Subject: Bag-placing station for our big bag filling lines

We bag fertiliser and minerals at our customers' plants and build our own filling lines. Our people still hang each empty big bag by hand, in dust, beside a moving belt. We want a station that takes an empty bag from a flat supply, opens its neck, holds it up to the filler's spout, steadies the bag while it fills and carries it away. We would build 20 a year, for no more than EUR 40,000 each without the filler and control cabinet. Our own fitters must be able to repair it.

Full bags weigh 500 to 1,500 kg, one on the belt at a time. An empty one with liner weighs up to 5 kg, lies 850 mm wide and has a neck of 300 to 500 mm diameter. The largest fills to about 1,100 mm across. Bags arrive shingled on two carrier tapes, 340 mm apart, which must be wound up. A new bag should be at the spout within 20 seconds.

The filler is ours. Seen from the belt, it needs two rear uprights, 120 mm square and 2,200 mm high. The spout comes down 815 mm in front of their centre line, 1,120 mm from the left one and 1,390 mm from the right. Each upright takes 150 kg. A third upright stands 1,800 mm in front of the left one. The neck must be held 1,100 to 1,200 mm above the floor. Full bags leave onto our roller track at 275 mm.

We have 3.5 m along the belt, 6.5 m across it and 2.5 m of headroom. The whole may weigh 1,500 kg, and no single lift more than 1,000 kg. Supply is 380 V, 50 Hz, and air at 6 bar. The loading end lies outside the fence, so it must be guarded to EN 619 and have its own emergency stop.

The designer's answer:

## What the spout and the bag fix

The empty bag pulls with 5 × 9.81 = 49 N. The full one stands on the belt with 1,500 × 9.81 = 14,700 N. The spout puts the belt's middle 815 mm in front of the filler's uprights. I stand the station's front posts 460 mm behind those uprights, so the belt's middle is 1,275 mm in front of the posts.

The discharge conveyor is 2,920 mm long. A bag table 1,500 mm wide beside it would need 4.4 m along the belt, and there is 3.5 m. The table therefore runs straight back from the belt.

## Turning a lying neck upright

The neck lies flat about 120 mm behind the post faces. It has to move forward by 1.4 m and turn to face up. A gantry with a lift would still need a tilting axis, which makes three. A six-axis arm would take too much of the EUR 40,000. I use two axes: a carriage that travels 770 mm, and a head that swings through 150° in front of it.

The swing axis is 1,620 mm above the floor. With the arms hanging, the grip is 0.25 m in front of the axis and 0.60 m below it. Swung 22° forward, it is 0.46 m below, so the neck is held about 1,160 mm above the floor, over the belt's middle. There is no wrist, so the neck leans 22° from plumb at hand-over. That saves an axis, but whether the spout enters such a neck is still open.

A 750 W servo gives 2.4 N m. Through an 80:1 hollow-shaft gearbox that is 190 N m, or 170 after losses. The bag needs 5 × 9.81 × 0.65 = 32 N m. With the head's own weight I estimate 90 N m, to be tested. The 25 mm C45 shaft drives two side arms. At the 400 N m peak each takes 200 N m, and 16 × 200,000 / (π × 25³) = 65 MPa of shear in the plain shaft, more at the key seats. A brake holds the head when power is off.

## Rails over a belt that leaves no room for legs

Legs at the front of the rails would stand in the conveyor. The rails lie on two cantilevers of 80 × 40 × 4 tube that reach 860 mm forward. I allow 600 N on the front guide block of each side, 776 mm out. Unbraced, the tube would sag 600 × 776³ / (3 × 210,000 × 215,000) = 2.1 mm. A brace of 80 mm tube shortens the overhang to 261 mm, which leaves under 0.1 mm of bending there and 15 MPa.

A 400 W servo, a 10:1 reducer and a toothed belt give 335 N. The carriage, head and bag are about 75 kg, so they reach 500 mm/s in about 0.1 s. Both ends of travel have a buffer on each side, because a run into a single one would rack the carriage. The plate that holds the belt's idler also carries the left front buffer.

## Four arms for one neck

Two inner arms enter the neck and spread it. Two outer arms pinch its edges against them. These motions end at a stop or against the cloth, so air cylinders do them for less than servos. One cylinder moves both spreaders through a crossed link.

A jaw cylinder of 25 mm bore at 5.5 bar pushes with 270 N on a lever of 0.127 m. At the pads, 0.665 m down, that is 270 × 0.127 / 0.665 = 52 N. Two jaws with two rubber faces each hold about 4 × 50 × 0.4 = 80 N in dust, against 49 N of weight. Ribs across the pull add to it. Check valves keep the grip when the air is dumped.

The spreaders have to back both jaws. I estimate 98 N m at a 400 mm neck. A 40 mm bore gives 754 N × 0.105 m = 79 N m and would be pushed back. A 50 mm bore gives 124 N m.

The arms are 35 × 20 mm bars of 6061. In steel the four would weigh 12 kg more, and 12 × 9.81 × 0.35 = 41 N m is a quarter of what the swing drive has.

## Parting leaky cloth

Four bellows cups of 40 mm come down on the neck, and two more rise through the deck to hold the lower layer. Woven cloth leaks, so a small ejector would lose its vacuum. A side-channel pump moves much air at 0.2 bar, and each cup still pulls 1,257 mm² × 0.02 = 25 N.

## Tapes, table belt and the loading end

A belt 900 mm wide carries the 850 mm bag over its whole width. The tapes peel off round the head roller and wind onto two reels below. A reel's winding diameter grows as it fills, so the reels have a worm gearmotor of their own.

The tail roller lies outside the fence. A folded guard leaves 4 mm to roller and belt at the in-running nip, where EN 619 allows 5. It hangs on the roller's fixed axle, so the gap stays the same when the belt is tensioned. Behind the roller the belt runs upward past the tail beam, which would leave an open gap of about 50 mm. A second folded guard on the same two arms closes it from below. It leaves less than 5 mm to belt, roller and beam, and slides along under the beam over the whole 60 mm of tensioning travel. One emergency stop is at this end, and the other is on the terminal box.

## Carrying and steadying 1,500 kg

The belt slides on a 6 mm steel bed over nine 50 × 70 × 3 cross tubes. If only two carry the bag, each sees 7,350 × (2 × 1.1 − 0.85) / 8 = 1,240 N m, or 98 MPa. With a pessimistic friction of 0.5 the drum needs 7,350 N × 0.102 m = 750 N m. The 2.2 kW gearmotor gives 1,080. Drums of 200 mm put the belt's top at 274 mm, and the levelling feet take up the last millimetre.

Two levers on the tie between the uprights close folded plates to a V behind the bag. Each stalls at 117 N m / 0.272 m = 430 N. They keep a bag in place but cannot push a full one. The plates fit a bag 1,100 mm across, and their faces would stop 43 mm short of each side of a 1,000 mm one. For that bag an aluminium spacer of 50 mm goes between each plate and its seat. The pair is kept with its longer screws on the right end of the tie, clear of the bags.

## What twenty a year allows

At this number no mould or casting pattern pays. The frames are sawn S235 tube and laser-cut plate, welded in jigs and painted. Welding distorts, so the rail seats are milled afterwards in one setting. Thin tube walls take rivet nuts. The large sheet pieces have their edges broken by hand straight after cutting, before they are folded or painted; the model draws them sharp. The filler's right upright is in two lengths, joined at 1,320 mm.

Motors, gearboxes, cylinders, rails and bearings are bought in standard sizes. The arms and levers turn in bronze sleeves, bearings are sealed and guide blocks have wipers, because of the dust.

## Leads, assembly and repair

A cable chain feeds the carriage. The head turns only 150°, so a hanging loop is enough for its tubes and switch leads. Each motor has an unbroken screened lead to its own socket.

The station, filler frame and conveyor are separate frames. The reels, table rollers and cups go in first, then the rails, travel drive and carriage. The swing drive is built on the bench, lifted in from below and bolted on from the front, and the arms follow. The second guard at the tail roller is screwed on from below once the table belt is in, and comes off before the roller is lifted out. Both flat belts have hinged lacing, so they change without dismantling a frame. Once their cylinders and link are unhooked, removing a pivot cap frees the arms on that pin.

## Verdict against the brief

- **Neck height:** met, from about 1,160 mm for the smallest neck to 1,180 mm for the largest, because the arms rise as they spread. Entry of the spout into a leaning neck is to be tested. The buyer must first give the spout's diameter and stroke; if it does not clear the cloth, the head needs a wrist.
- **Necks of 300 to 500 mm:** met on reach, with the pads opening to about 700 mm. At 500 mm I estimate 118 N m on spreaders that hold 120, so there is almost no reserve. Before release the spread cylinder needs a bore above 50 mm, or the jaws a lower pressure with their grip worked out anew. To be tested.
- **5 kg bag:** met by calculation, with 80 N of grip against 49 N of weight and 5 × 335 / 75 = 22 N from the carriage's start, together 54 N. The grip must be proved with a dusty bag on the first machine.
- **Bag width and tapes:** met, with a 900 mm belt and reels 340 mm apart.
- **1,500 kg on the belt, track at 275 mm:** met, with 98 MPa in tubes that yield at 235, 750 N m of the drive's 1,080, and 274 mm plus 1 mm at the feet.
- **Steadying the bag:** met at 1,100 mm diameter, as the shut faces reach to 543 mm from the bag's middle and its radius is 550 mm. Met at 1,000 mm with the spacers, (1,100 − 1,000) / 2 = 50 mm a side, at the cost of a change by hand with each bag size. Missed for slimmer bags, whose sizes are not named yet. Each needs a pair of its own, half as thick as the bag falls short of 1,100 mm, and the model does not have these.
- **20 seconds:** the motions add up to about 8 s. To be tested.
- **Filler uprights:** met, in place, section and height (2,203 mm with the caps). The 150 kg is 1,470 N, under 1 MPa in the tube. Even if it all hung at the spout, 815 mm in front, bending would add only about 15 MPa.
- **Space:** met, at 2.98 × 5.5 m and 2.2 m high, where 3.5 × 6.5 m and 2.5 m are free.
- **Mass:** single lift met, with about 630 kg the heaviest group against 1,000 kg. The whole is not yet shown: I estimate 630 + 250 + 480 = 1,360 kg, under a tenth below 1,500 kg. The groups must be weighed before release, and the 6 mm slider bed made thinner if they come out too heavy.
- **Supply:** met, 380 V and 6 bar.
- **EN 619 and stop at the loading end:** nip gap met, stop fitted. Behind the roller a second guard closes the gap at the tail beam from below to less than 5 mm, over the whole tensioning travel. This end, with both guards on, is still to be assessed.
- **Repair by own fitters:** served by standard bought parts and screwed joints.
- **EUR 40,000:** not costed. The bought parts must be quoted and the workshop hours priced before release. Sawn tube, air cylinders and only two servos serve it.

design.py (build123d, millimetres) builds the pieces and their assembly, and ends with product, the parts list, where each made piece names the folder of its shop programs. Its other words: bodies: what moves as one, the first standing still; joins: how the copies of a body hold; joints: a tree, each at 0 in the pose drawn; stops: copies that meet at the end of a range; loops: pins that close a linkage; couples: gears, screws, belts and cables; cables: drawn only; order: each copy with the way it comes from, and how far; show: about six seconds of the product at work; stands: false if it is held, hung or bolted down; mounted: what a wall, door or bench holds; bends: pressed aside as the other moves; part_of: the larger machine; carries: the load of its use; yearly: how many are made in a year; spec: the ratings, loads, sizes and flows of such a product; drives: what moves each axis; tools: tool points with their payload; unit: two parts of one bought reducer or screw. Part 1 of 6:

FILE: design.py
"""Bag-placing station of an automatic big bag filling line, with the filler's rear frame and the discharge belt."""

from functools import cache
from itertools import accumulate
from math import acos, atan2, cos, degrees, dist, hypot, radians, sin, sqrt

from build123d import *


UP, DOWN, LEFT, RIGHT, FRONT, BACK = (0, 0, 1), (0, 0, -1), (-1, 0, 0), (1, 0, 0), (0, -1, 0), (0, 1, 0)
SIDES = (-1, 1)  # left, right
CUT = Mode.SUBTRACT

# Standard parts and fits
PITCH = {4: 0.7, 5: 0.8, 6: 1, 8: 1.25, 10: 1.5, 12: 1.75, 16: 2, 20: 1.5}  # coarse, but M20 x 1.5 to EN 60423
CLEAR = {4: 4.5, 5: 5.5, 6: 6.6, 8: 9, 10: 11, 12: 13.5, 16: 18}
CAP_HEAD = {4: (7, 3), 5: (8.5, 4), 6: (10, 5), 8: (13, 6), 10: (16, 8), 12: (18, 10), 16: (24, 14)}  # ISO 4762: head, key
HEX_HEAD = {8: (13, 5.3), 10: (16, 6.4), 12: (18, 7.5)}  # ISO 4017: flats, height
BUTTON_HEAD = {6: (10.5, 3.3, 4), 8: (14, 4.4, 5)}  # ISO 7380: head, height, key
THIN_NUT = {8: (13, 4), 10: (16, 5), 12: (18, 6), 16: (24, 8)}  # ISO 4035: flats, height
LOCK_NUT = {6: (10, 5.2, 7), 8: (13, 6.8, 9.2), 12: (18, 10.8, 14.4)}  # ISO 7040: flats, their height, height
WASHER = {5: (5.3, 10, 1), 6: (6.4, 12, 1.6), 8: (8.4, 16, 1.6), 10: (10.5, 20, 2), 12: (13, 24, 2.5)}  # ISO 7089
RIVET_NUT, RIVET_NUT_GRIP = {5: (7, 11), 6: (9, 12), 8: (11, 14), 10: (13, 16)}, 4  # hole, length as set; depth at which the thread begins
GLAND = {12: (15, 22, 6.5), 16: (19, 25, 10), 20: (24, 28, 13), 25: (30, 32, 18)}  # EN 62444: flats, height, bore
SHOULDER = {12: (10, 16, 18, 9), 16: (12, 18, 24, 11), 20: (16, 22, 30, 14)}  # ISO 7379: thread, its length, head, height
KEY = {14: (5, 5, 3), 19: (6, 6, 3.5), 25: (8, 7, 4), 50: (14, 9, 5.5)}  # DIN 6885: width, height, depth in the shaft
EYE = {8: (12, 36, 13, 5), 10: (14, 43, 17, 5), 12: (16, 50, 19, 6), 16: (21, 64, 24, 8)}  # ISO 8139 rod eyes, by bore and thread: width, length, their nut's flats and height
BUSH = {10: (25, 20, 16, 24), 16: (40, 32, 24, 38)}  # rubber bushes, by bore: diameter and length of the outer tube, and of the inner one
RUNNING, SLIP, PRESS, END_PLAY, LEAD_IN, DEBURRED = 0.04, 0.04, 0.05, 0.2, 0.5, 0.3
SHAFT_D = 25
PILLOW_HEIGHT, PILLOW_HOLES, PILLOW_FOOT, PILLOW_SLOT = 36.5, 105, 15, (19, 13)  # UCP205
OVAL_HOLES, OVAL_FOOT, OVAL_CENTRE = 99, 13, 16  # UCFL205
SQUARE_SIDE, SQUARE_HOLES, SQUARE_FOOT, SQUARE_CENTRE, SQUARE_BOSS_D = 143, 111, 16, 22, 116  # UCF210
FLANGE_HOLE = 16  # UCFL205, UCF210
INSERT = {25: (34, 14, 20), 50: (63, 19, 32.6)}  # UC205, UC210: inner ring's diameter, short end, long end
INSERT_SCREW = 4.5  # set screw, from the ring's long end
CROWN, DISC_T, DISC_RECESS, DISC_STEP, DRUM_FIT = 1.5, 16, 5, 2, 0.1  # drums: taper of the diameter; the discs and their bored seats
WORM_W, WORM_OFFSET, WORM_WHEEL_D, WORM_ARM, WORM_ARM_FACE = 72, 50, 76, 100, 76  # worm gearbox size 050
TORQUE_LUG_W, TORQUE_LUG_T = 60, 12

# Tubes: width, height, wall
MAIN_TUBE, FLAT_TUBE, TABLE_TUBE, LIGHT_TUBE = (80, 80, 4), (80, 40, 4), (50, 70, 3), (40, 40, 3)
FILLER_TUBE, FILLER_FLAT_TUBE = (120, 120, 5), (120, 60, 4)
CAP_T, CAP_INSET, PLATE_T, THICK_PLATE_T = 3, 2, 10, 15

# Station frame
FRAME_W, TUBE = 1500, MAIN_TUBE[0]
POST_X, INNER_X, OUTER_X = (FRAME_W - TUBE) / 2, FRAME_W / 2 - TUBE, FRAME_W / 2
BASE_Z, BASE_L = 90, 3080
BASE_BOTTOM, BASE_TOP = BASE_Z - TUBE / 2, BASE_Z + TUBE / 2
POST_Y, REAR_POST_Y = (40, 320), (1040, 3040)
FEED_Y = 200
BASE_CROSS_Y = (POST_Y[0], FEED_Y, BASE_L / 2, REAR_POST_Y[1])
FOOT_Y, FOOT_PAD, FOOT_H, FOOT_D, FOOT_LUG = (60, BASE_L / 2, BASE_L - 60), (52, 64, 16), 72, 80, 70
CANTILEVER_Z, CANTILEVER_FRONT, CANTILEVER_REAR = 1535, -860, POST_Y[1] + TUBE / 2
CANTILEVER_TOP = CANTILEVER_Z + FLAT_TUBE[1]
CANTILEVER_MID = (CANTILEVER_Z + CANTILEVER_TOP) / 2
BRACE_REACH = 515  # of its lower face, along the post and along the cantilever
BRIDGE_Z, SIDE_TIE_Z, LOWER_BEAM_Z = 1243, 580, 753
BRIDGE_TOP, LOWER_BEAM_TOP = BRIDGE_Z + TUBE / 2, LOWER_BEAM_Z + TABLE_TUBE[1] / 2

# Bag table: a flat belt that falls to the rear, and a short deck at its head; the belt's sizes count from the head roller's axis
TABLE_TOP, TABLE_BEAM_L, TABLE_VENT, TABLE_VENT_D = 930, 1380, (680, -23), 6
TABLE_Z = TABLE_TOP - TABLE_TUBE[1] / 2
ROLLER_Z, ROLLER_D, FEED_BELT_W, FEED_BELT_T = 882, 108, 900, 2
ROLLER_L, ROLLER_BORE, TABLE_CENTRES, TABLE_FALL, TABLE_TAKE_UP = 980, 100, 2700, 2, (-15, 45)
TABLE_RAIL_X, TABLE_RAIL_L, TABLE_MID, TABLE_BED_T = 491, 2540, 1340, 2
TABLE_INNER_X, TABLE_OUTER_X = TABLE_RAIL_X - TABLE_TUBE[0] / 2, TABLE_RAIL_X + TABLE_TUBE[0] / 2
TABLE_CROSS_Y, BED_SCREW_X, BED_SCREW_Y, BAG_GUIDE_SCREW_Y = (-1200, -400, 400, 1200), 500, (-1240, 1240), (-800, 0, 800)  # from the bed's middle
BAG_GUIDE_L, BAG_GUIDE_FOOT, BAG_GUIDE_H, BAG_GUIDE_T, BAG_GUIDE_SLOT = 1750, 40, 25, 2, 20
CHEEK_T, CHEEK_REAR, CHEEK_BELOW, TAIL_CHEEK_H, TAIL_CHEEK_LAP = 12, 150, 37, 90, 80
CHEEK_X, TAIL_BEAM_Y = TABLE_OUTER_X + CHEEK_T, TABLE_CENTRES + TABLE_TAKE_UP[1] + ROLLER_D / 2 + 8
TAIL_AXLE_L, TAIL_BOLT_X, TAIL_BOLT_L, TAIL_RACE, CRUSH_TUBE = 1120, 545, 180, (52, 15, 470), (17.2, 2.9)  # race: diameter, width, place; tube: diameter and wall of 3/8 pipe
NIP_GAP, NIP_GUARD_T, NIP_GUARD_HOLES = 4, 3, 24  # the guard at the tail roller keeps within the 5 of EN 619 from roller and belt
NIP_ARM_X, NIP_ARM_W, NIP_ARM_T, NIP_ARM_THREAD, NIP_ARM_REAR = 502, 48, 12, 15, 48
TAIL_GUARD_TOP, TAIL_GUARD_LAP, TAIL_GUARD_LIP = TABLE_TUBE[1] / 2 + 3, 7, 20  # it slides under the tail beam, and still laps it when the belt is slack
TABLE_GEAR_X = -CHEEK_X - WORM_ARM_FACE
TABLE_SHAFT_X = (TABLE_GEAR_X - 52, CHEEK_X + 40)
DECK_T, DECK_W, DECK_FRONT, DECK_REAR, DECK_CROSS_Y, DECK_SCREW_X = 3, 1324, -44, 167, 52, (500, 630)  # its rear edge, 2 from the belt

# Magazine feed: the bags come shingled on two carrier tapes, which peel off round the head roller and wind onto two reels under it
FEED_Z, FEED_SHAFT_L, FEED_BEARING_X = 296.5, 570, 260
BEARING_SEAT, TORQUE_LUG_REACH = (60, 150), FEED_Z - WORM_ARM - BASE_TOP
FEED_HUB_X, FEED_HUB_D, FEED_HUB_W, FEED_SPIGOT_D, FEED_SPIGOT_L, FEED_HUB_PCD, FEED_HUB_THREAD = 170, 70, 34, 40, 4, 55, 15
WHEEL_D, WHEEL_T = 280, 12
GEAR_KEY_L, HUB_KEY_L, ARM_KEY_L = 56, 32, 40

# Suction heads
CUP_Y, LIFT_Y, LIFT_STROKE, LIFT_SHELF_Z, LIFT_SHELF, LIFT_BOLTS = 120, 175, 175, 1218, (190, 130, 12), 32.5  # ISO 15552, 32 bore
LIFT_BODY, LIFT_NECK, GUIDE_ROD_X, GUIDE_ROD_L = 94, 26, 68, 270
CUP_BAR_L, CUP_BAR_W, CUP_BAR_T = 360, 30, 12
CUP_BAR_TOP = LIFT_SHELF_Z + LIFT_SHELF[2] - LIFT_NECK
UPPER_CUP_X, LOWER_CUP_X, CUP_D, CUP_H = (-105, -35, 35, 105), (-97, 97), 40, 22  # the lower cups back the outer upper ones
UPPER_STEM_L, LOWER_STEM_L, STEM_TAIL = 63, 13, 28  # the upper lips meet the bare deck 1 before the stroke ends, and the lower ones rise 1 above it; the bellows give 10 for the cloth
STEM_THREAD, STEM_BORE, CUP_HOSE_D = 12, 6.5, 10  # for hose of 10 x 8
LOWER_SHELF, LOWER_BODY, LOWER_STROKE, LOWER_BAR_L = (90, 160, 8), (80, 36, 57), 20, 224
LOWER_BODY_Z, LOWER_HOLES, LOWER_PLATE_HOLES, LOWER_PORTS = LOWER_BEAM_TOP + LOWER_SHELF[2], (64, 22), 30, (14, 44)
LOWER_BAR_Z = LOWER_BODY_Z + LOWER_BODY[2] + 14
MANIFOLD_POST_L, MANIFOLD_SEAT, MANIFOLD_X, MANIFOLD, MANIFOLD_HOLES = 150, (130, 44, 6), 35, (130, 30, 30), (0, 55)
MANIFOLD_Y, MANIFOLD_Z = POST_Y[1] - 20, BRIDGE_TOP + MANIFOLD_POST_L + MANIFOLD_SEAT[2]
HEADER_X, HEADER_Y, HEADER_Z, HEADER_PORTS = (-135, 122), -18, 55, (-125, -77, 7, 55)  # the row of fittings on the manifold
DUCT, DUCT_L, DUCT_Y, DUCT_SCREW_X, DUCT_TIE_X = (30, 40, 2), 1080, POST_Y[1] + 22, (-440, 150, 500), (-505, -485, -465)
PHOTOCELL_X, PHOTOCELL_L, PHOTOCELL_REACH = 340, 206, 120  # they look at the dark belt, within the width of the neck

# Travel
RAIL_L, RAIL_W, RAIL_H, RAIL_PITCH, RAIL_SEAT = 1200, 20, 17.5, 60, 9  # HGR20
RAIL_PAD, RAIL_SHOULDER = (35, 10), 3  # seat and shoulder as milled after welding
RAIL_Y, RAIL_Z = (CANTILEVER_FRONT + CANTILEVER_REAR) / 2, CANTILEVER_TOP + RAIL_PAD[1]
RAIL_HOLES = [(k + 0.5) * RAIL_PITCH - RAIL_L / 2 for k in range(RAIL_L // RAIL_PITCH)]
BLOCK, BLOCK_HEIGHT, BLOCK_HOLES, BLOCK_THREAD, BLOCK_Y = (44, 77), 30, (32, 36), 6, 146  # HGH20CA
CARRIAGE_Y, CARRIAGE_L, BEAM_Y, BEAM = -520, 400, 100, LIGHT_TUBE[0]
CARRIAGE_T, BLOCK_SEAT, STRIKER = 12, (80, 2), (50, 30)  # the blocks' seats, milled after welding
CARRIAGE_Z = RAIL_Z + BLOCK_HEIGHT - BLOCK_SEAT[1]
BEAM_BOTTOM = CARRIAGE_Z + CARRIAGE_T
BEAM_TOP, BEAM_FRONT = BEAM_BOTTOM + BEAM, CARRIAGE_Y - BEAM_Y - BEAM / 2
SHEAR_PLATE_W, SHEAR_PLATE_TAIL, SHEAR_PLATE_T, SHEAR_WINDOW = 700, (120, 380), 4, ((40, 140), (160, 140), (40, 240))
BUFFER_D, BUFFER_L, BUFFER_Z, END_PLATE, REAR_STOP_HOLES = 25, 30, 1617, (90, 100), 40
TRAVEL = (CANTILEVER_FRONT + BUFFER_L - CARRIAGE_Y + CARRIAGE_L / 2, CANTILEVER_REAR + PLATE_T - BUFFER_L - CARRIAGE_Y - CARRIAGE_L / 2)
BELT_X, BELT_W, BELT_T, BELT_TEETH, BELT_PITCH, TOOTHED_D = -812, 25, 3, 28, 8, 70  # HTD 8M
DRIVE_Y, IDLER_Y, IDLER_AXLE_D, IDLER_AXLE_L, DRAW_BOLTS, IDLER_PLATE = 420, -792, 20, 90, 64, (190, 80)
IDLER_RACE_L, IDLER_SPACER, IDLER_SPACER_L = 31, (IDLER_AXLE_D + 0.2, 26), 12.3
IDLER_PLATE_AT = (-INNER_X - IDLER_PLATE[0] / 2, CANTILEVER_TOP + 5 - IDLER_PLATE[1] / 2)
MOTOR_STUB_L, MOTOR_PLATE_T, REDUCER_L, REDUCER_PILOT, REDUCER_PCD, TRAVEL_RATIO = 32, 8, 95, 40, 52, 10
REDUCER_X = -OUTER_X - MOTOR_STUB_L
CLAMP, CLAMP_HOLES, CLAMP_PLATE_T = (60, 80), (42, 56), 8
CLAMP_Z = CANTILEVER_MID + TOOTHED_D / 2
SWITCH_X, SWITCH_LEAD, SWITCH_GAP, SWITCH_TAB, SWITCH_TAB_Z = OUTER_X + 22, 8, 2, (40, 30, 5), 1562
SWITCH_Y = [CARRIAGE_Y + end + s * (CLAMP[1] / 2 - SWITCH_LEAD) for s, end in zip(SIDES, TRAVEL)]
SMALL_SERVO, LARGE_SERVO = (60, 120, 50, 70, 4, 14), (80, 170, 70, 90, 6, 19)  # flange, length, spigot, bolt circle, screw, shaft
SERVO_FLANGE_T = 8
VALVE_PLATE_X, VALVE_PLATE_REAR, VALVE_PLATE_T = (395, 665), CARRIAGE_Y + 165, 6
VALVE_Z = BEAM_TOP + VALVE_PLATE_T
CHAIN_X, CHAIN_W, CHAIN_H, CHAIN_PITCH, CHAIN_FIXED_Y, CHAIN_FOOT, CHAIN_HOLES = 630, 60, 25, 50, 110, 3, (30, 20)
CHAIN_BENDS = [0] * 2 + [45] * 4 + [0] * 10  # at the pin of each link, from the fixed end
CHAIN_HIGH = VALVE_Z + CHAIN_FOOT + CHAIN_H / 2
CHAIN_LOW = CHAIN_HIGH - CHAIN_PITCH * (1 + sqrt(2))
TRAY_W, TRAY_H, TRAY_T, TRAY_Y = 80, 35, 3, (60, 620)
TRAY_Z = CHAIN_LOW - CHAIN_H / 2 - CHAIN_FOOT - TRAY_T
VALVE_PITCH, HEAD_VALVES_AT, SPLITTER_AT, SPLITTER_HOLES = 19, (445, CARRIAGE_Y - 60), (565, CARRIAGE_Y - 60), 70

# Swing
SWING_Z, SWING_BEARING_X, SWING_SHAFT_L, SWING_RATIO, SWING = 1620, 272, 590, 80, (-55, 95)  # shaft
HAND_OVER = 22  # the swing at which the open neck faces up over the belt's middle, and the filler lowers its spout into it
BEARING_POST, BEARING_POST_L = 40, 150
SWING_Y = BEAM_FRONT - BEARING_POST - PILLOW_HEIGHT
GEARBOX_W, GEARBOX_D, GEARBOX_OFFSET, GEARBOX_L = 80, 120, 63, 115
TORQUE_FACE, TORQUE_HOLES = GEARBOX_W / 2 + 8, [(y, z - GEARBOX_OFFSET) for y in (30, 94) for z in (-28, 28)]
TORQUE_EYE = (CARRIAGE_Y + BEAM_Y - SWING_Y, BEAM_BOTTOM - SHEAR_PLATE_T - TORQUE_LUG_REACH - SWING_Z)  # under the rear beam
SIDE_ARM_X, SIDE_ARM_T, SIDE_ARM_HUB_R, SIDE_ARM_NOSE_Y = 230, 15, 32, -968
ARM_HUB_D, ARM_HUB_L, ARM_HUB_SPIGOT_D = 50, 45, 40
BAR, BAR_Y, BAR_Z, BAR_HOLES = 40, -850, 1705, 20

# Head
PIVOT_X, PIVOT_Z, PIVOT_BLOCK, PIVOT_CAP_T, PIVOT_FRONT = 160, 1680, (120, 150, 40), 15, -985
PIVOT_SLOT, PIVOT_SLOT_R, PIVOT_CAP_HOLES, PIVOT_BAR_HOLES = (80, 90), 11, (100, 20), 70
PIN_D, PIN_IN_CAP, PIN_IN_BLOCK, PIVOT_CAP_THREAD, GUIDE_ROD_THREAD = 16, 10, 15, 18, 16
SLEEVE_D, SLEEVE_L, COLLAR_D, COLLAR_L = 22, 44.8, 28, 9.8
ARM_W, ARM_T, ARM_L, SPREADER_TAIL, JAW_ARM_TAIL, LINK_R = 35, 20, 740, 145, 22, 115
SPREADER_Y, JAW_ARM_Y = PIVOT_FRONT + 20, PIVOT_FRONT + PIVOT_SLOT[1] - 20
SPREADER_LEAN, JAW_ARM_LEAN, SPREAD, JAW_RANGE = 10, 6, (0, 25), (-20, 10)
LINK_EYE, STUD_FLATS, STUD_HEX_L = 8, 17, {8: 16, 10: 16, 12: 21}  # the hexagon's length by the eye's bore
STUD_ROOT, STUD_TIP = (10, 12, 7.8, 2.5), {8: (6, 10, 4.6, 1.5), 10: (8, 13, 6.2, 2), 12: (8, 13, 6.2, 2)}  # thread, its length, relief's diameter and width; the tip by the eye's bore
STUB_X, HANGER_T, HANGER_PIVOT = -15, 12, (-25, 1618)
HANGER_Y = SPREADER_Y - ARM_T / 2
SPREAD_AIR, JAW_AIR = (50, 16, 50, 12), (25, 10, 70, 10)
ROUND_TANG, ROUND_BODY, ROUND_CLOSED, ROUND_PORT = 12, 44, 122, 15  # body and pin distance are less the stroke
LUG_Y, LUG_T, LUG_PIVOT = JAW_ARM_Y + ARM_T / 2, 12, (297, 1706)
JAW_LEVER_R, JAW_LEVER_REACH, JAW_LEVER_W, JAW_LEVER_HOLES = 215, 60, 30, (-25, 25)
JAW_R, JAW_L, JAW_ANGLE, JAW_TILT, JAW_FACE, JAW_HOLES, JAW_SPARE_HOLE = 665, 100, (50, 5), 5, 34, 80, 15
PAD_T, PAD_W, RIB_PITCH, JAW_RIBS, SPREADER_RIBS = 4, 20, 6, 16, 21  # the thickness is to the middle of the ribs
SPREADER_PAD_R = JAW_R * cos(radians(JAW_TILT)) + 2 * RIB_PITCH  # so that each rib meets a groove of the jaw's pad

# Valves, pump and boxes
VALVES_AT, REGULATOR_AT, REGULATOR_HOLES, VACUUM_VALVE_X, VACUUM_VALVE_HOLES = (510, 760), (317, 765), 90, -500, 90
PUMP_AT, PUMP_SHELF, PUMP_HOLES = (-930, 300), (320, 380, 8), (200, 150)  # below its filter
BOX, BOX_AT, BOX_WALL, BOX_HOLES, BOX_RAIL, BOX_LID_HOLES = (300, 330, 150), (180, 1330), 2, (150, 360), (340, 30, 8), (276, 306)
BOX_X = OUTER_X + BOX_RAIL[2]
GLAND_PITCH, GLAND_ROWS, GLAND_THREAD = 30, (28, 58, 100), 8
BOX_LEADS = {  # their diameters, in the order of their glands: from the front, three to a column
    "front switch": 4, "rear switch": 4, "dump valve": 4,
    "left lever": 4, "right lever": 4, "valve bank": 9,
    "splitter": 8, "head valves": 7, "carriage earth": 4,
    "lower cups": 4, "vacuum valve": 4, "filler": 12,
    "conveyor earth": 4, "filler earth": 4, "frame earth": 4,
    "left photocell": 4, "right photocell": 4, "signal trunk": 17,
    "upper cups": 4, "loading stop": 5,
}
DRIVE_LEADS = {"swing encoder": 7, "travel encoder": 7, "swing motor": 9, "travel motor": 8, "feed motor": 9, "table motor": 9, "pump": 9, "belt motor": 12}  # in the order of their sockets, from the front
LEADS = BOX_LEADS | DRIVE_LEADS
GLAND_SIZE = {lead: {4: 12, 5: 12, 12: 20, 17: 25}.get(d, 16) for lead, d in BOX_LEADS.items()}
GLAND_SPOTS = {lead: (GLAND_PITCH * (k // 3 - 3), GLAND_ROWS[k % 3]) for k, lead in enumerate(BOX_LEADS)}
SOCKET_PLATE, SOCKET_Y, SOCKET_PITCH, SOCKET_THREAD, SOCKET_L = (380, 80, 6), 580, 40, 20, 34
SOCKET_SPOTS, MAIN_EARTH = {lead: (SOCKET_PITCH * (k - 4), 0) for k, lead in enumerate(DRIVE_LEADS)}, (4 * SOCKET_PITCH, 0)
STOP_BOX, STOP_BOX_X, STOP_BOX_HOLES = (68, 68, 56), 420, 84  # at the loading end
TERMINAL_HOLES, TERMINAL, STOP_BUTTON_D, LID_STUD_X = 272, (5.2, 68, 47), 22, 100
RING_LUG_T, RING_LUG_L, RING_LUG_D = 1.5, 24, 7
RAIL_EARTH, CARRIAGE_EARTH, RIB_EARTH, ANCHOR_EARTH = (-158, 0), (540, CARRIAGE_Y + 50), (30, 55), (0, 80)  # tapped for the earth wires

# Filler frame and centring levers
FILLER, TIE_Y, TIE_TOP, FILLER_POST_X, FILLER_H, FRONT_POST_Y = FILLER_TUBE[0], -460, 385, (-1120, 1390), 2200, -2260  # the filler above and to the right of the posts is left off
FILLER_FACE = TIE_Y - FILLER / 2
SIDE_BEAM_Z, ANCHOR_PLATE, ANCHOR_HOLES = 1260, (200, 15), 160
JUNCTION, JUNCTION_Z, JUNCTION_HOLES = (120, 300, 220), 1980, (70, 330)
PLUG_Z, PLUG_HOLES = (1565, 1635), (45, 132)  # surface housing, size 24B
POST_SEAM_Z, POST_HOLES, CLIP_Z, CLIP_W, CLIP_T, CLIP_REACH = 1320, ((-18, 1035), (10, 244)), (640, 1150, 1240), 14, 1.5, 20  # two clips on the left post, one on the right
LEVER_X, LEVER_Y, LEVER_T, LEVER_BLOCK, LEVER_PIN_D, LEVER_SHOULDER = 392, -480, 20, (70, 40), 20, 50
LEVER_SLEEVE_D, LEVER_COLLAR_D, LEVER_SINK, LEVER_PLAY, PLATE_ROOM = 25, 45, 12, 0.5, 1.5  # room for plate at its thickest, with paint
LEVER_SLEEVE_L = LEVER_SHOULDER - LEVER_SINK - LEVER_PLAY  # the turned sleeve alone sets the end play
LEVER_COLLAR_L = LEVER_SLEEVE_L - LEVER_T - PLATE_ROOM
LEVER_Z = TIE_TOP + LEVER_BLOCK[1] + LEVER_COLLAR_L
LEVER_L, LEVER_ANGLE, CRANK_L, CRANK_ANGLE, LEVER_RANGE = 280, 26, 100, 92, (0, 60)
REACH_BAR, REACH_L, REACH_TAIL, REACH_ANGLE, REACH_HOLES = 30, 335, 20, 12, (0, 70)
PUSH_CAP, PUSH_STROKE, PUSH_BODY, PUSH_CLOSED, PUSH_ANGLE, PUSH_EYE_D, PUSH_TANG_D, PUSH_TANG_T = 62, 100, 106, 342, 28, 16, 12, 32  # ISO 15552, 50 bore, with rear eye MP4
CRANK_PIN_L, CRANK_SLEEVE_D, CRANK_COLLAR_D, REAR_PIN_L, BRACKET_BOSS = 45, 20, 24, 50, (30, 17)
CRANK_SLEEVE_L = CRANK_PIN_L - EYE[PUSH_EYE_D][0] - LEVER_PLAY
CRANK_COLLAR_L = CRANK_SLEEVE_L - LEVER_T - PLATE_ROOM
PUSH_BRACKET, PUSH_BRACKET_HOLES = (72, 314), (46, 70)
PUSH_Z = LEVER_Z - CRANK_COLLAR_L - EYE[PUSH_EYE_D][0] / 2
GUIDE_SEAT, GUIDE_HOLES, GUIDE_T, GUIDE_H, GUIDE_BOTTOM = (84, 120), (52, 36), 3, 820, 310
SPACER, SPACER_X = (80, 60, 50), (1000, 1120)  # the pair for bags of 1000 diameter, and where it is kept on the tie
GUIDE_FACE, GUIDE_WING, GUIDE_LIP, GUIDE_FOLDS = (-50, 55), 60, 22, (30, -30)  # shut, the two faces are a V that fits a filled bag of 1100 diameter on the belt's middle

# Discharge conveyor
CONVEYOR_Y, CONVEYOR_W, DRUM_X, DRUM_Z = -1275, 1100, (-1000, 1600), 170
CHANNEL_H, CHANNEL_FLANGE, CHANNEL_T, CHANNEL_END, TAKE_UP = 190, 62, 5, 160, (-15, 60)  # under its top flange
FLANGE_SCREWS, FLANGE_SPARE_HOLES = ((-717, 45), (-571, 45)), ((-670, 22), (-633, 22))  # along the belt, and out from the web
DRUM_D, LAGGING_T, DRUM_BORE, DRUM_L, DRUM_SHAFT_D = 200, 5, 178, 1060, 50
DRUM_SHELL_D = DRUM_D - 2 * LAGGING_T
GREEN_BELT_W, GREEN_BELT_T, BED_T, BED_L = 1000, 4, 6, 2370
CONVEYOR_MID = sum(DRUM_X) / 2
BED_CROSS_X = [CONVEYOR_MID + 285 * k for k in range(-4, 5)]
CONVEYOR_FOOT_X, CONVEYOR_FOOT_Y = BED_CROSS_X[::4], CONVEYOR_W / 2 + 36
SIDE_RIB, JACK_OUT, JACK_L = (55, CHANNEL_H - 2 * CHANNEL_T - 1, 12), 24, 180
DRUM_GEAR_Y, DRUM_GEAR_W, DRUM_ARM, DRUM_KEY_L = CONVEYOR_W / 2 + CHANNEL_FLANGE + THICK_PLATE_T, 140, 250, 125
DRUM_KEY_Y, DRUM_SHAFT_ENDS = DRUM_GEAR_Y + DRUM_GEAR_W / 2, (CONVEYOR_W / 2 + CHANNEL_FLANGE, DRUM_GEAR_Y + DRUM_GEAR_W + 18)  # plain and driven


# Sketches, features and places that many pieces use


def on(at, z=UP, x=None):
    """The place at a point with its z axis, and if it matters its x axis, along the given ways."""
    return Location(Plane(origin=at, z_dir=z, x_dir=x or (BACK if abs(Vector(z).X) > 0.99 else RIGHT)))


def toward(a, b, pin):
    """The place at a whose x axis points to b."""
    return on(a, pin, tuple(Vector(b) - Vector(a)))


def outward(side):
    return (side, 0, 0)


def polar(length, angle, start=(0, 0)):
    return (start[0] + length * cos(radians(angle)), start[1] + length * sin(radians(angle)))


def grid(across, along, x=0, y=0):
    return [(x + i * across / 2, y + j * along / 2) for i in SIDES for j in SIDES]


def bolt_circle(diameter):
    return grid(diameter / sqrt(2), diameter / sqrt(2))


def tube(width, height, wall):
    """Cold-formed hollow section, EN 10219."""
    with BuildSketch() as sketch:
        RectangleRounded(width, height, 2 * wall)
        RectangleRounded(width - 2 * wall, height - 2 * wall, wall, mode=CUT)
    return sketch.sketch


def slab(width, height, radius=0, at=(0, 0)):
    with BuildSketch() as sketch:
        with Locations(at):
            RectangleRounded(width, height, radius) if radius else Rectangle(width, height)
    return sketch.sketch


def outline(corners, radius=0):
    with BuildSketch() as sketch:
        with BuildLine():
            Polyline(*corners, close=True)
        make_face()
        if radius:
            fillet(sketch.vertices(), radius)
    return sketch.sketch


def loop_round(wheels):
    """The line of a taut belt round wheels (x, y, radius), given anticlockwise."""
    normals = [degrees(atan2(b[1] - a[1], b[0] - a[0]) - acos((a[2] - b[2]) / dist(a[:2], b[:2]))) for a, b in zip(wheels, wheels[1:] + wheels[:1])]
    with BuildLine() as line:
        for k, (a, b) in enumerate(zip(wheels, wheels[1:] + wheels[:1])):
            CenterArc(a[:2], a[2], normals[k - 1], (normals[k] - normals[k - 1]) % 360)
            Line(polar(a[2], normals[k], a), polar(b[2], normals[k], b))
    return line.wire()


def hull(*circles):
    return Face(loop_round(list(circles)))


def folded(points, thickness, radius):
    """The section of a sheet whose middle follows the points, with an inside radius at each fold."""
    ways = [(Vector(b) - Vector(a)).normalized() for a, b in zip(points, points[1:])]
    faces = []
    for side in SIDES:
        normals = [Vector(-w.Y, w.X) * side * thickness / 2 for w in ways]
        mitres = [(m + n) / (1 + u.dot(v)) for m, n, u, v in zip(normals, normals[1:], ways, ways[1:])]
        faces.append([Vector(p) + n for p, n in zip(points, [normals[0], *mitres, normals[-1]])])
    with BuildSketch() as sketch:
        add(outline(faces[0] + faces[1][::-1]))
        for side, face in zip(SIDES, faces):
            for corner, u, v in zip(face[1:], ways, ways[1:]):
                inside = u.cross(v).Z * side > 0
                fillet(sketch.vertices().sort_by_distance(corner)[0], radius if inside else radius + thickness)
    return sketch.sketch


def band(start, end, diameter, thickness):
    """The section of a belt round two equal wheels."""
    with BuildSketch() as sketch:
        with Locations(((start + end) / 2, 0)):
            SlotCenterToCenter(end - start, diameter + 2 * thickness)
            SlotCenterToCenter(end - start, diameter, mode=CUT)
    return sketch.sketch


def turned(points):
    """Half section of a round piece from (diameter, z) points."""
    return Plane.XZ * outline([(d / 2, z) for d, z in points])


def ring(bore, outside, start, end, edge=LEAD_IN):
    """Half section of a bush or pin with broken outer edges."""
    return turned([(bore, start), (outside - 2 * edge, start), (outside, start + edge), (outside, end - edge), (outside - 2 * edge, end), (bore, end)])


def holes(face, spots, diameter, depth=None):
    with Locations(*[face * Pos(*spot) for spot in spots]):
        Hole(diameter / 2, depth)


def tapped(face, spots, thread, depth):
    """Blind threads, with the core hole three pitches deeper."""
    holes(face, spots, thread, depth)
    holes(face, spots, core(thread), depth + 3 * PITCH[thread])


def lead_ins(face, diameter, *levels):
    """Chamfers at the mouths of a bore that lies on the face's z axis."""
    for z in levels:
        revolve(face * turned([(0, z - LEAD_IN), (diameter, z - LEAD_IN), (diameter + 2 * LEAD_IN, z), (diameter, z + LEAD_IN), (0, z + LEAD_IN)]), Axis(face.position, Plane(face).z_dir), mode=CUT)


def rivet_holes(face, spots, thread):
    """Countersunk holes for rivet nuts in the near wall of a tube."""
    holes(face, spots, RIVET_NUT[thread][0], 10)
    for spot in spots:
        lead_ins(face * Pos(*spot), RIVET_NUT[thread][0], 0)


def core(thread):
    return {8: 6.8, 12: 10.2}.get(thread, thread - PITCH[thread])


def block(xs, ys, zs, mode=Mode.ADD, radius=0):
    extrude(Plane.XY.offset(zs[0]) * slab(xs[1] - xs[0], ys[1] - ys[0], radius, (sum(xs) / 2, sum(ys) / 2)), zs[1] - zs[0], mode=mode)


def span(width, middle=0):
    return (middle - width / 2, middle + width / 2)


def rod(at, way, diameter, length, mode=Mode.ADD):
    with Locations(on(at, way)):
        Cylinder(diameter / 2, length, align=(Align.CENTER, Align.CENTER, Align.MIN), mode=mode)


def hexagon(at, way, flats, length, mode=Mode.ADD):
    with BuildSketch() as sketch:
        RegularPolygon(flats / 2, 6, major_radius=False)
    extrude(on(at, way) * sketch.sketch, length, mode=mode)


def keyed_bore(shaft, start, end):
    """A bore along z with its keyway toward +x."""
    rod((0, 0, start), UP, shaft, end - start, CUT)
    block((0, keyway_top(shaft)), span(KEY[shaft][0]), (start, end), CUT)


def keyway_top(shaft):
    return key_top(shaft) + 0.3


def key_top(shaft):
    return shaft / 2 + KEY[shaft][1] - KEY[shaft][2]


def key_outline(shaft, length):
    with BuildSketch() as sketch:
        SlotOverall(length, KEY[shaft][0])
    return sketch.sketch


def key_seat(shaft, z):
    """Where a key lies on the +x side of a shaft along z."""
    return on((shaft / 2 - KEY[shaft][2], 0, z), RIGHT, UP)


TOP = Location()


# Fasteners


@cache
def make_cap_screw(d, length):
    head, key = CAP_HEAD[d]
    with BuildPart() as screw:
        revolve(turned([(0, -length), (d - 1.2, -length), (d, 0.6 - length), (d, 0), (head, 0), (head, 0.9 * d), (head - 0.2 * d, d), (0, d)]))
        hexagon((0, 0, d), DOWN, key, 0.55 * d, CUT)
    return screw.part


@cache
def make_hex_bolt(d, length):
    with BuildPart() as bolt:
        revolve(turned([(0, -length), (d - 1.2, -length), (d, 0.6 - length), (d, 0), (0, 0)]))
        hexagon((0, 0, 0), UP, *HEX_HEAD[d])
    return bolt.part


@cache
def make_button_screw(d, length):
    head, height, key = BUTTON_HEAD[d]
    with BuildPart() as screw:
        revolve(turned([(0, -length), (d - 1.2, -length), (d, 0.6 - length), (d, 0), (head, 0), (head, 0.15 * height), (0.9 * head, 0.4 * height), (0.45 * head, height), (0, height)]))
        hexagon((0, 0, height), DOWN, key, 0.6 * height, CUT)
    return screw.part


@cache
def make_set_screw(d, length):
    with BuildPart() as screw:
        revolve(turned([(0, -length), (d - 1.2, -length), (d, 0.6 - length), (d, 0), (0, 0)]))
        hexagon((0, 0, 0), DOWN, d / 2, d / 2, CUT)
    return screw.part


@cache
def make_shoulder_screw(d, length):
    """The end of the shoulder bears on z = 0."""
    thread, reach, head, height = SHOULDER[d]
    with BuildPart() as screw:
        revolve(turned([(0, -reach), (thread - 1.2, -reach), (thread, 0.6 - reach), (thread, 0), (d - RUNNING, 0), (d - RUNNING, length), (head, length), (head, length + height - 1), (head - 2, length + height), (0, length + height)]))
        hexagon((0, 0, length + height), DOWN, d / 2, 0.6 * height, CUT)
    return screw.part


@cache
def make_nut(d):
    with BuildPart() as nut:
        hexagon((0, 0, 0), UP, *THIN_NUT[d])
        Hole(d / 2)
    return nut.part


@cache
def make_lock_nut(d):
    flats, nut_h, height = LOCK_NUT[d]
    with BuildPart() as nut:
        hexagon((0, 0, 0), UP, flats, nut_h)
        revolve(turned([(0, nut_h), (0.94 * flats, nut_h), (0.8 * flats, height), (0, height)]))
        Hole(d / 2)
    return nut.part


@cache
def make_rivet_nut(d):
    """Flush with z = 0; the bulge that it throws up behind the wall is left off"""
    hole, length = RIVET_NUT[d]
    with BuildPart() as nut:
        revolve(turned([(d + 0.3, 0), (hole + 2 * LEAD_IN, 0), (hole, -LEAD_IN), (hole, -length), (d, -length), (d, -RIVET_NUT_GRIP), (d + 0.3, -RIVET_NUT_GRIP)]))
    return nut.part


@cache
def make_washer(d):
    bore, outside, thickness = WASHER[d]
    with BuildPart() as washer:
        rod((0, 0, 0), UP, outside, thickness)
        Hole(bore / 2)
    return washer.part


@cache
def make_key(shaft, length):
    with BuildPart() as key:
        extrude(key_outline(shaft, length), KEY[shaft][1])
    return key.part


@cache
def make_bush_core(d):
    """The inner tube of a rubber bush, which its screw clamps on z = 0."""
    with BuildPart() as inner:
        rod((0, 0, 0), UP, *BUSH[d][2:])
        Hole((d + 0.1) / 2)
    return inner.part


@cache
def make_rubber_bush(d):
    """The rubber with its thin outer tube, drawn as one"""
    diameter, length, inner_d, inner_l = BUSH[d]
    with BuildPart() as bush:
        revolve(ring(inner_d, diameter + PRESS, *span(length, inner_l / 2)))
    return bush.part


# Bearing units: the shaft lies along z, and the middle of the balls at the origin


def bearing_room(shaft):
    """The seat of the inner ring, with the groove of its ball track."""
    diameter = INSERT[shaft][0]
    rod((0, 0, -40), UP, diameter + 0.1, 80, CUT)
    rod((0, 0, -4.05), UP, diameter + 8.1, 8.1, CUT)


@cache
def make_inner_ring(shaft):
    diameter, short, long = INSERT[shaft]
    with BuildPart() as inner:
        rod((0, 0, -short), UP, diameter, short + long)
        rod((0, 0, -4), UP, diameter + 8, 8)
        Hole(shaft / 2)
        rod((0, 0, long - INSERT_SCREW), RIGHT, 6, diameter, CUT)
    return inner.part


def ring_screw(shaft):
    return on((shaft / 2 - SLIP / 2 + 6, 0, INSERT[shaft][2] - INSERT_SCREW), RIGHT)


@cache
def make_pillow_block():
    """UCP205, its foot toward -x."""
    with BuildPart() as housing:
        block((-PILLOW_HEIGHT, PILLOW_FOOT - PILLOW_HEIGHT), span(140), span(38))
        extrude(hull((0, 0, 34), (8 - PILLOW_HEIGHT, 32, 7), (8 - PILLOW_HEIGHT, -32, 7)), 12, both=True)
        bearing_room(SHAFT_D)
        with BuildSketch(Plane.YZ):
            with Locations(*[(s * PILLOW_HOLES / 2, 0) for s in SIDES]):
                SlotOverall(*PILLOW_SLOT)
        extrude(amount=-PILLOW_HEIGHT, mode=CUT)
        rod((*polar(30, 40), 0), (*polar(1, 40), 0), 6, 14)  # grease nipple
    return housing.part


@cache
def make_oval_housing():
    """UCFL205, its foot toward -z."""
    with BuildPart() as housing:
        extrude(Plane.XY.offset(-OVAL_CENTRE) * hull((30, 0, 4), (0, OVAL_HOLES / 2, 15), (-30, 0, 4), (0, -OVAL_HOLES / 2, 15)), OVAL_FOOT)
        rod((0, 0, -OVAL_CENTRE), UP, 60, 26)
        bearing_room(SHAFT_D)
        holes(TOP, [(0, s * OVAL_HOLES / 2) for s in SIDES], FLANGE_HOLE)
    return housing.part


@cache
def make_square_housing():
    """UCF210, its foot toward -z."""
    with BuildPart() as housing:
        block(span(SQUARE_SIDE), span(SQUARE_SIDE), (-SQUARE_CENTRE, SQUARE_FOOT - SQUARE_CENTRE), radius=14)
        rod((0, 0, -SQUARE_CENTRE), UP, SQUARE_BOSS_D, 40)
        bearing_room(DRUM_SHAFT_D)
        holes(TOP, grid(SQUARE_HOLES, SQUARE_HOLES), FLANGE_HOLE)
    return housing.part


# Belt drums: two turned half shells, welded onto three turned discs on a through shaft


def crown(diameter, length):
    """Half of a crowned face, from its middle outward: straight, then tapered."""
    return [(diameter, 0), (diameter, length / 4), (diameter - CROWN, length / 2)]


def whole_crown(diameter, length):
    side = crown(diameter, length)[1:]
    return [(d, -z) for d, z in side[::-1]] + side


def disc_places(length):
    return [k * (length / 2 - DISC_RECESS - DISC_T / 2) for k in (-1, 0, 1)]


@cache
def make_drum_shell(diameter, bore, length):
    """One half, from the drum's middle along z."""
    seat, shoulder = bore + DISC_STEP, length / 2 - DISC_RECESS - DISC_T
    with BuildPart() as shell:  # in halves that the lathe takes
        revolve(turned(crown(diameter, length) + [(seat, length / 2), (seat, shoulder), (bore, shoulder), (bore, DISC_T / 2), (seat, DISC_T / 2), (seat, 0)]))
        lead_ins(TOP, seat, 0, length / 2)
    return shell.part


@cache
def make_drum_disc(bore, shaft):
    with BuildPart() as disc:
        revolve(ring(shaft + DRUM_FIT, bore + DISC_STEP - DRUM_FIT, *span(DISC_T)))
        lead_ins(TOP, shaft + DRUM_FIT, *span(DISC_T))
    return disc.part


# Station frame: sawn tube and laser-cut plate, MAG welded; the weld beads are left off


def along_x(width, height, wall):
    return Plane.YZ * tube(width, height, wall)


def along_y(width, height, wall):
    return Plane.ZX * tube(height, width, wall)


@cache
def make_base_rail():
    with BuildPart() as rail:
        extrude(along_y(*MAIN_TUBE), BASE_L)
        holes(on((0, 0, -TUBE / 2)), [(0, y) for y in FOOT_Y], CLEAR[16], 10)
    return rail.part


@cache
def make_base_cross():
    with BuildPart() as cross:
        extrude(along_x(*MAIN_TUBE), INNER_X, both=True)
    return cross.part


@cache
def make_post():
    with BuildPart() as post:
        extrude(tube(*MAIN_TUBE), CANTILEVER_Z - BASE_TOP)
    return post.part


@cache
def make_rear_post():
    with BuildPart() as post:
        extrude(tube(*MAIN_TUBE), TABLE_TOP - CAP_T - BASE_TOP)
    return post.part


@cache
def make_cantilever():
    with BuildPart() as beam:
        extrude(along_y(*FLAT_TUBE), CANTILEVER_REAR - CANTILEVER_FRONT)
    return beam.part


BRACE_L = BRACE_REACH * sqrt(2) - TUBE  # on its axis


@cache
def make_brace():
    with BuildPart() as brace:
        extrude(tube(*MAIN_TUBE), BRACE_L, both=True)
        for end in SIDES:
            split(bisect_by=Plane((0, 0, end * BRACE_L / 2), z_dir=(1, 0, end)), keep=Keep.BOTTOM)
    return brace.part


@cache
def make_bridge():
    with BuildPart() as bridge:
        extrude(along_x(*MAIN_TUBE), INNER_X, both=True)
        rivet_holes(on((0, 0, TUBE / 2)), [(x, DUCT_Y - POST_Y[1]) for x in DUCT_SCREW_X], 6)
        rivet_holes(on((0, 0, -TUBE / 2), DOWN), [(s * PHOTOCELL_X, 0) for s in SIDES], 8)
    return bridge.part


@cache
def make_post_tie():
    with BuildPart() as tie:
        extrude(along_y(*MAIN_TUBE), (POST_Y[1] - POST_Y[0] - TUBE) / 2, both=True)
    return tie.part


@cache
def make_side_tie():
    with BuildPart() as tie:
        extrude(along_y(*MAIN_TUBE), (REAR_POST_Y[0] - POST_Y[1] - TUBE) / 2, both=True)
    return tie.part


def valve_holes(stations):
    return (stations + 1) * VALVE_PITCH


@cache
def make_lower_beam():
    front = on((0, -TABLE_TUBE[0] / 2, -LOWER_BEAM_Z), FRONT)
    with BuildPart() as beam:
        extrude(along_x(*TABLE_TUBE), INNER_X, both=True)
        rivet_holes(front, [(VALVES_AT[0] + s * valve_holes(6) / 2, VALVES_AT[1]) for s in SIDES], 5)
        rivet_holes(front, [(REGULATOR_AT[0] + s * REGULATOR_HOLES / 2, REGULATOR_AT[1]) for s in SIDES], 5)
        rivet_holes(on((0, 0, TABLE_TUBE[1] / 2)), [(VACUUM_VALVE_X + s * VACUUM_VALVE_HOLES / 2, 0) for s in SIDES], 5)
    return beam.part


@cache
def make_table_beam():
    with BuildPart() as beam:
        extrude(along_x(*TABLE_TUBE), TABLE_BEAM_L / 2, both=True)
        holes(on((0, -TABLE_TUBE[0] / 2, 0), FRONT), [(s * TABLE_VENT[0], TABLE_VENT[1]) for s in SIDES], TABLE_VENT_D, 10)
    return beam.part


@cache
def make_deck_cross():
    with BuildPart() as cross:
        extrude(along_x(*LIGHT_TUBE), INNER_X, both=True)
        rivet_holes(on((0, 0, LIGHT_TUBE[1] / 2)), [(s * x, 0) for s in SIDES for x in DECK_SCREW_X], 6)
    return cross.part


@cache
def make_table_rail():
    """The right one; the left one is the same piece turned round."""
    with BuildPart() as rail:
        extrude(along_y(*TABLE_TUBE), TABLE_RAIL_L / 2, both=True)
        rivet_holes(on((0, 0, TABLE_TUBE[1] / 2)), [(BED_SCREW_X - TABLE_RAIL_X, y) for y in BED_SCREW_Y + BAG_GUIDE_SCREW_Y], 6)
    return rail.part


@cache
def make_table_cross():
    with BuildPart() as cross:
        extrude(along_x(*TABLE_TUBE), TABLE_INNER_X, both=True)
    return cross.part


@cache
def make_table_stub():
    with BuildPart() as stub:
        extrude(tube(*TABLE_TUBE), INNER_X - TABLE_OUTER_X)
    return stub.part


@cache
def make_tail_beam():
    back = on((0, TABLE_TUBE[0] / 2, 0), BACK)
    with BuildPart() as beam:
        extrude(along_x(*TABLE_TUBE), INNER_X, both=True)
        holes(back, [(s * TAIL_BOLT_X, 0) for s in SIDES], CRUSH_TUBE[0] + 0.3)
        rivet_holes(back, [(x, 0) for x in span(STOP_BOX_HOLES, STOP_BOX_X)], 5)
    return beam.part


@cache
def make_crush_tube():
    """It carries a draw bolt through the tail beam."""
    diameter, wall = CRUSH_TUBE
    with BuildPart() as liner:
        Cylinder(diameter / 2, TABLE_TUBE[0])
        Hole(diameter / 2 - wall)
    return liner.part


@cache
def make_head_cheek():
    """Drawn about the head roller's axis, with the station's y and z as its x and y; the shaft and its bearing's bolts drop into the slots."""
    top = TABLE_TOP - ROLLER_Z
    with BuildPart() as cheek:
        block((DECK_CROSS_Y + LIGHT_TUBE[0] / 2 - FEED_Y, CHEEK_REAR), (-CHEEK_BELOW, top), (0, CHEEK_T), radius=3)
        with BuildSketch():
            with Locations((0, top)):
                SlotCenterToCenter(2 * top, SHAFT_D + 3, rotation=90)
            with Locations(*[(x, top) for x in span(OVAL_HOLES)]):
                SlotCenterToCenter(2 * top, CLEAR[12], rotation=90)
        extrude(amount=CHEEK_T, mode=CUT)
        holes(TOP, [(-WORM_ARM, 0)], 10)
    return cheek.part


@cache
def make_tail_cheek():
    """Drawn about the tail roller's axis; the axle drops in at the slack end of its slot."""
    front, width = TABLE_MID + TABLE_RAIL_L / 2 - TAIL_CHEEK_LAP - TABLE_CENTRES, SHAFT_D + 0.6
    with BuildPart() as cheek:
        block((front, TAIL_BEAM_Y - TABLE_CENTRES), span(TAIL_CHEEK_H), (0, CHEEK_T), radius=3)
        with BuildSketch():
            with Locations((sum(TABLE_TAKE_UP) / 2, 0)):
                SlotCenterToCenter(TABLE_TAKE_UP[1] - TABLE_TAKE_UP[0], width)
            with Locations((TABLE_TAKE_UP[0], TAIL_CHEEK_H / 2)):
                Rectangle(width, TAIL_CHEEK_H)
        extrude(amount=CHEEK_T, mode=CUT)
    return cheek.part


def cap_outline(section):
    return slab(section[0] - 2 * CAP_INSET, section[1] - 2 * CAP_INSET, 2 * section[2] - CAP_INSET)


@cache
def make_tube_cap():
    with BuildPart() as cap:
        extrude(cap_outline(MAIN_TUBE), CAP_T)
    return cap.part


@cache
def make_table_cap():
    with BuildPart() as cap:
        extrude(cap_outline(TABLE_TUBE), CAP_T)
    return cap.part


@cache
def make_cantilever_cap():
    with BuildPart() as cap:
        extrude(cap_outline(FLAT_TUBE), PLATE_T)
        holes(TOP, [(s * REAR_STOP_HOLES / 2, 0) for s in SIDES], 8)
    return cap.part


@cache
def make_foot_pad():
    with BuildPart() as pad:
        extrude(slab(*FOOT_PAD[:2], 4), FOOT_PAD[2])
        Hole(16 / 2)
    return pad.part


@cache
def make_levelling_foot():
    with BuildPart() as foot:
        revolve(turned([(0, 0), (FOOT_D, 0), (FOOT_D, 6), (30, 16), (16, 16), (16, FOOT_H - 1), (14, FOOT_H), (0, FOOT_H)]))
        hexagon((0, 0, 16), UP, 19, 8)
        extrude(hull((0, 0, FOOT_D / 2 - 5), (FOOT_LUG, 0, 15)), 5)
        holes(TOP, [(FOOT_LUG, 0)], CLEAR[10])
    return foot.part


@cache
def make_rail_pad():
    """The rail lies on its seat and against its shoulder."""
    width, seat = RAIL_PAD
    with BuildPart() as pad:
        block(span(width), span(RAIL_L), (0, seat + RAIL_SHOULDER))
        block((-RAIL_W / 2, width), span(RAIL_L), (seat, seat + RAIL_SHOULDER), CUT)
        holes(TOP, [(0, y) for y in RAIL_HOLES], 5)
    return pad.part


@cache
def make_end_plate():
    """Its origin lies on the cantilever's axis."""
    with BuildPart() as plate:
        extrude(slab(*END_PLATE, 3, (0, END_PLATE[1] / 2 - FLAT_TUBE[1] / 2 - 5)), PLATE_T)
        holes(TOP, [(0, BUFFER_Z - CANTILEVER_MID)], 6)
    return plate.part

@cache
def make_rear_stop():
    with BuildPart() as plate:
        extrude(slab(TUBE - 10, END_PLATE[1] - 5, 3, (0, END_PLATE[1] / 2 - FLAT_TUBE[1] / 2 - 2.5)), PLATE_T)
        holes(TOP, [(0, BUFFER_Z - CANTILEVER_MID)], 6)
        holes(TOP, [(s * REAR_STOP_HOLES / 2, 0) for s in SIDES], CLEAR[8])
    return plate.part


@cache
def make_idler_plate():
    """Its ear carries the left front buffer."""
    width, height, top = IDLER_PLATE[0] / 2, IDLER_PLATE[1] / 2, BUFFER_Z + BUFFER_D / 2 - IDLER_PLATE_AT[1]
    with BuildPart() as plate:
        extrude(outline([(-width, -height), (width, -height), (width, top), (width - TUBE, top), (width - TUBE, height), (-width, height)], 3), PLATE_T)
        holes(TOP, [(-POST_X - IDLER_PLATE_AT[0], BUFFER_Z - IDLER_PLATE_AT[1])], 6)
        holes(TOP, [(BELT_X + s * DRAW_BOLTS / 2 - IDLER_PLATE_AT[0], CANTILEVER_MID - IDLER_PLATE_AT[1]) for s in SIDES], CLEAR[8])
    return plate.part


MOTOR_STUB_Z = CANTILEVER_Z - TUBE / 2 - 10


@cache
def make_motor_stub():
    with BuildPart() as stub:
        extrude(tube(*LIGHT_TUBE), MOTOR_STUB_L)
    return stub.part


@cache
def make_motor_plate():
    """Its origin lies on the reducer's axis."""
    with BuildPart() as plate:
        extrude(hull((0, 0, 42), (POST_Y[1] - DRIVE_Y, MOTOR_STUB_Z - CANTILEVER_MID, 38)), MOTOR_PLATE_T)
        Hole((REDUCER_PILOT + 0.2) / 2)
        holes(TOP, bolt_circle(REDUCER_PCD), CLEAR[5])
    return plate.part


@cache
def make_switch_tab():
    with BuildPart() as tab:
        extrude(slab(*SWITCH_TAB[:2], 2, (SWITCH_TAB[0] / 2, 0)), SWITCH_TAB[2])
        holes(TOP, [(SWITCH_X - OUTER_X, 0)], 12.5)
    return tab.part


TRAY_LINE = [(x * (TRAY_W - TRAY_T) / 2, z) for x, z in ((-1, TRAY_H), (-1, TRAY_T / 2), (1, TRAY_T / 2), (1, TRAY_H))]
TRAY_X = INNER_X - TRAY_W / 2


@cache
def make_chain_tray():
    with BuildPart() as tray:
        extrude(folded(TRAY_LINE, TRAY_T, TRAY_T), TRAY_Y[1] - TRAY_Y[0])
        holes(on((0, 0, 0), FRONT), [(CHAIN_X - TRAY_X + s * CHAIN_HOLES[1] / 2, TRAY_Y[1] - CHAIN_FIXED_Y + CHAIN_HOLES[0]) for s in SIDES], CLEAR[5], 2 * TRAY_T)
    return tray.part


@cache
def make_box_rail():
    with BuildPart() as rail:
        extrude(slab(*BOX_RAIL[:2], 2), BOX_RAIL[2])
        holes(TOP, [(s * BOX_HOLES[0] / 2, 0) for s in SIDES], 8)
        holes(TOP, [RAIL_EARTH], 6)
    return rail.part


@cache
def make_socket_plate():
    with BuildPart() as plate:
        extrude(slab(*SOCKET_PLATE[:2], 3), SOCKET_PLATE[2])
        holes(TOP, SOCKET_SPOTS.values(), SOCKET_THREAD)
        holes(TOP, [MAIN_EARTH], 6)
    return plate.part


@cache
def make_pump_shelf():
    with BuildPart() as shelf:
        extrude(slab(*PUMP_SHELF[:2], 10, (-OUTER_X - PUMP_SHELF[0] / 2 - PUMP_AT[0], 0)), PUMP_SHELF[2])
        holes(TOP, grid(*PUMP_HOLES), 8)
    return shelf.part


# Bag table and magazine feed


@cache
def make_deck():
    step = DECK_CROSS_Y + LIGHT_TUBE[0] / 2
    half = [(DECK_W / 2, DECK_FRONT), (DECK_W / 2, step), (CHEEK_X, step), (CHEEK_X, DECK_REAR)]
    with BuildPart() as deck:
        extrude(outline(half + [(-x, y) for x, y in half[::-1]], 5), DECK_T)
        holes(TOP, [(x, CUP_Y) for x in LOWER_CUP_X], CUP_D + 6)
        holes(TOP, [(s * x, DECK_CROSS_Y) for s in SIDES for x in DECK_SCREW_X], CLEAR[6])
    return deck.part


@cache
def make_table_bed():
    with BuildPart() as bed:
        extrude(slab(2 * TABLE_OUTER_X - 4, TABLE_RAIL_L, 5), TABLE_BED_T)
        holes(TOP, [(s * BED_SCREW_X, y) for s in SIDES for y in BED_SCREW_Y + BAG_GUIDE_SCREW_Y], CLEAR[6])
    return bed.part


BAG_GUIDE_LINE = [(-BAG_GUIDE_FOOT / 2, BAG_GUIDE_H), (-BAG_GUIDE_FOOT / 2, BAG_GUIDE_T / 2), (BAG_GUIDE_FOOT / 2, BAG_GUIDE_T / 2)]
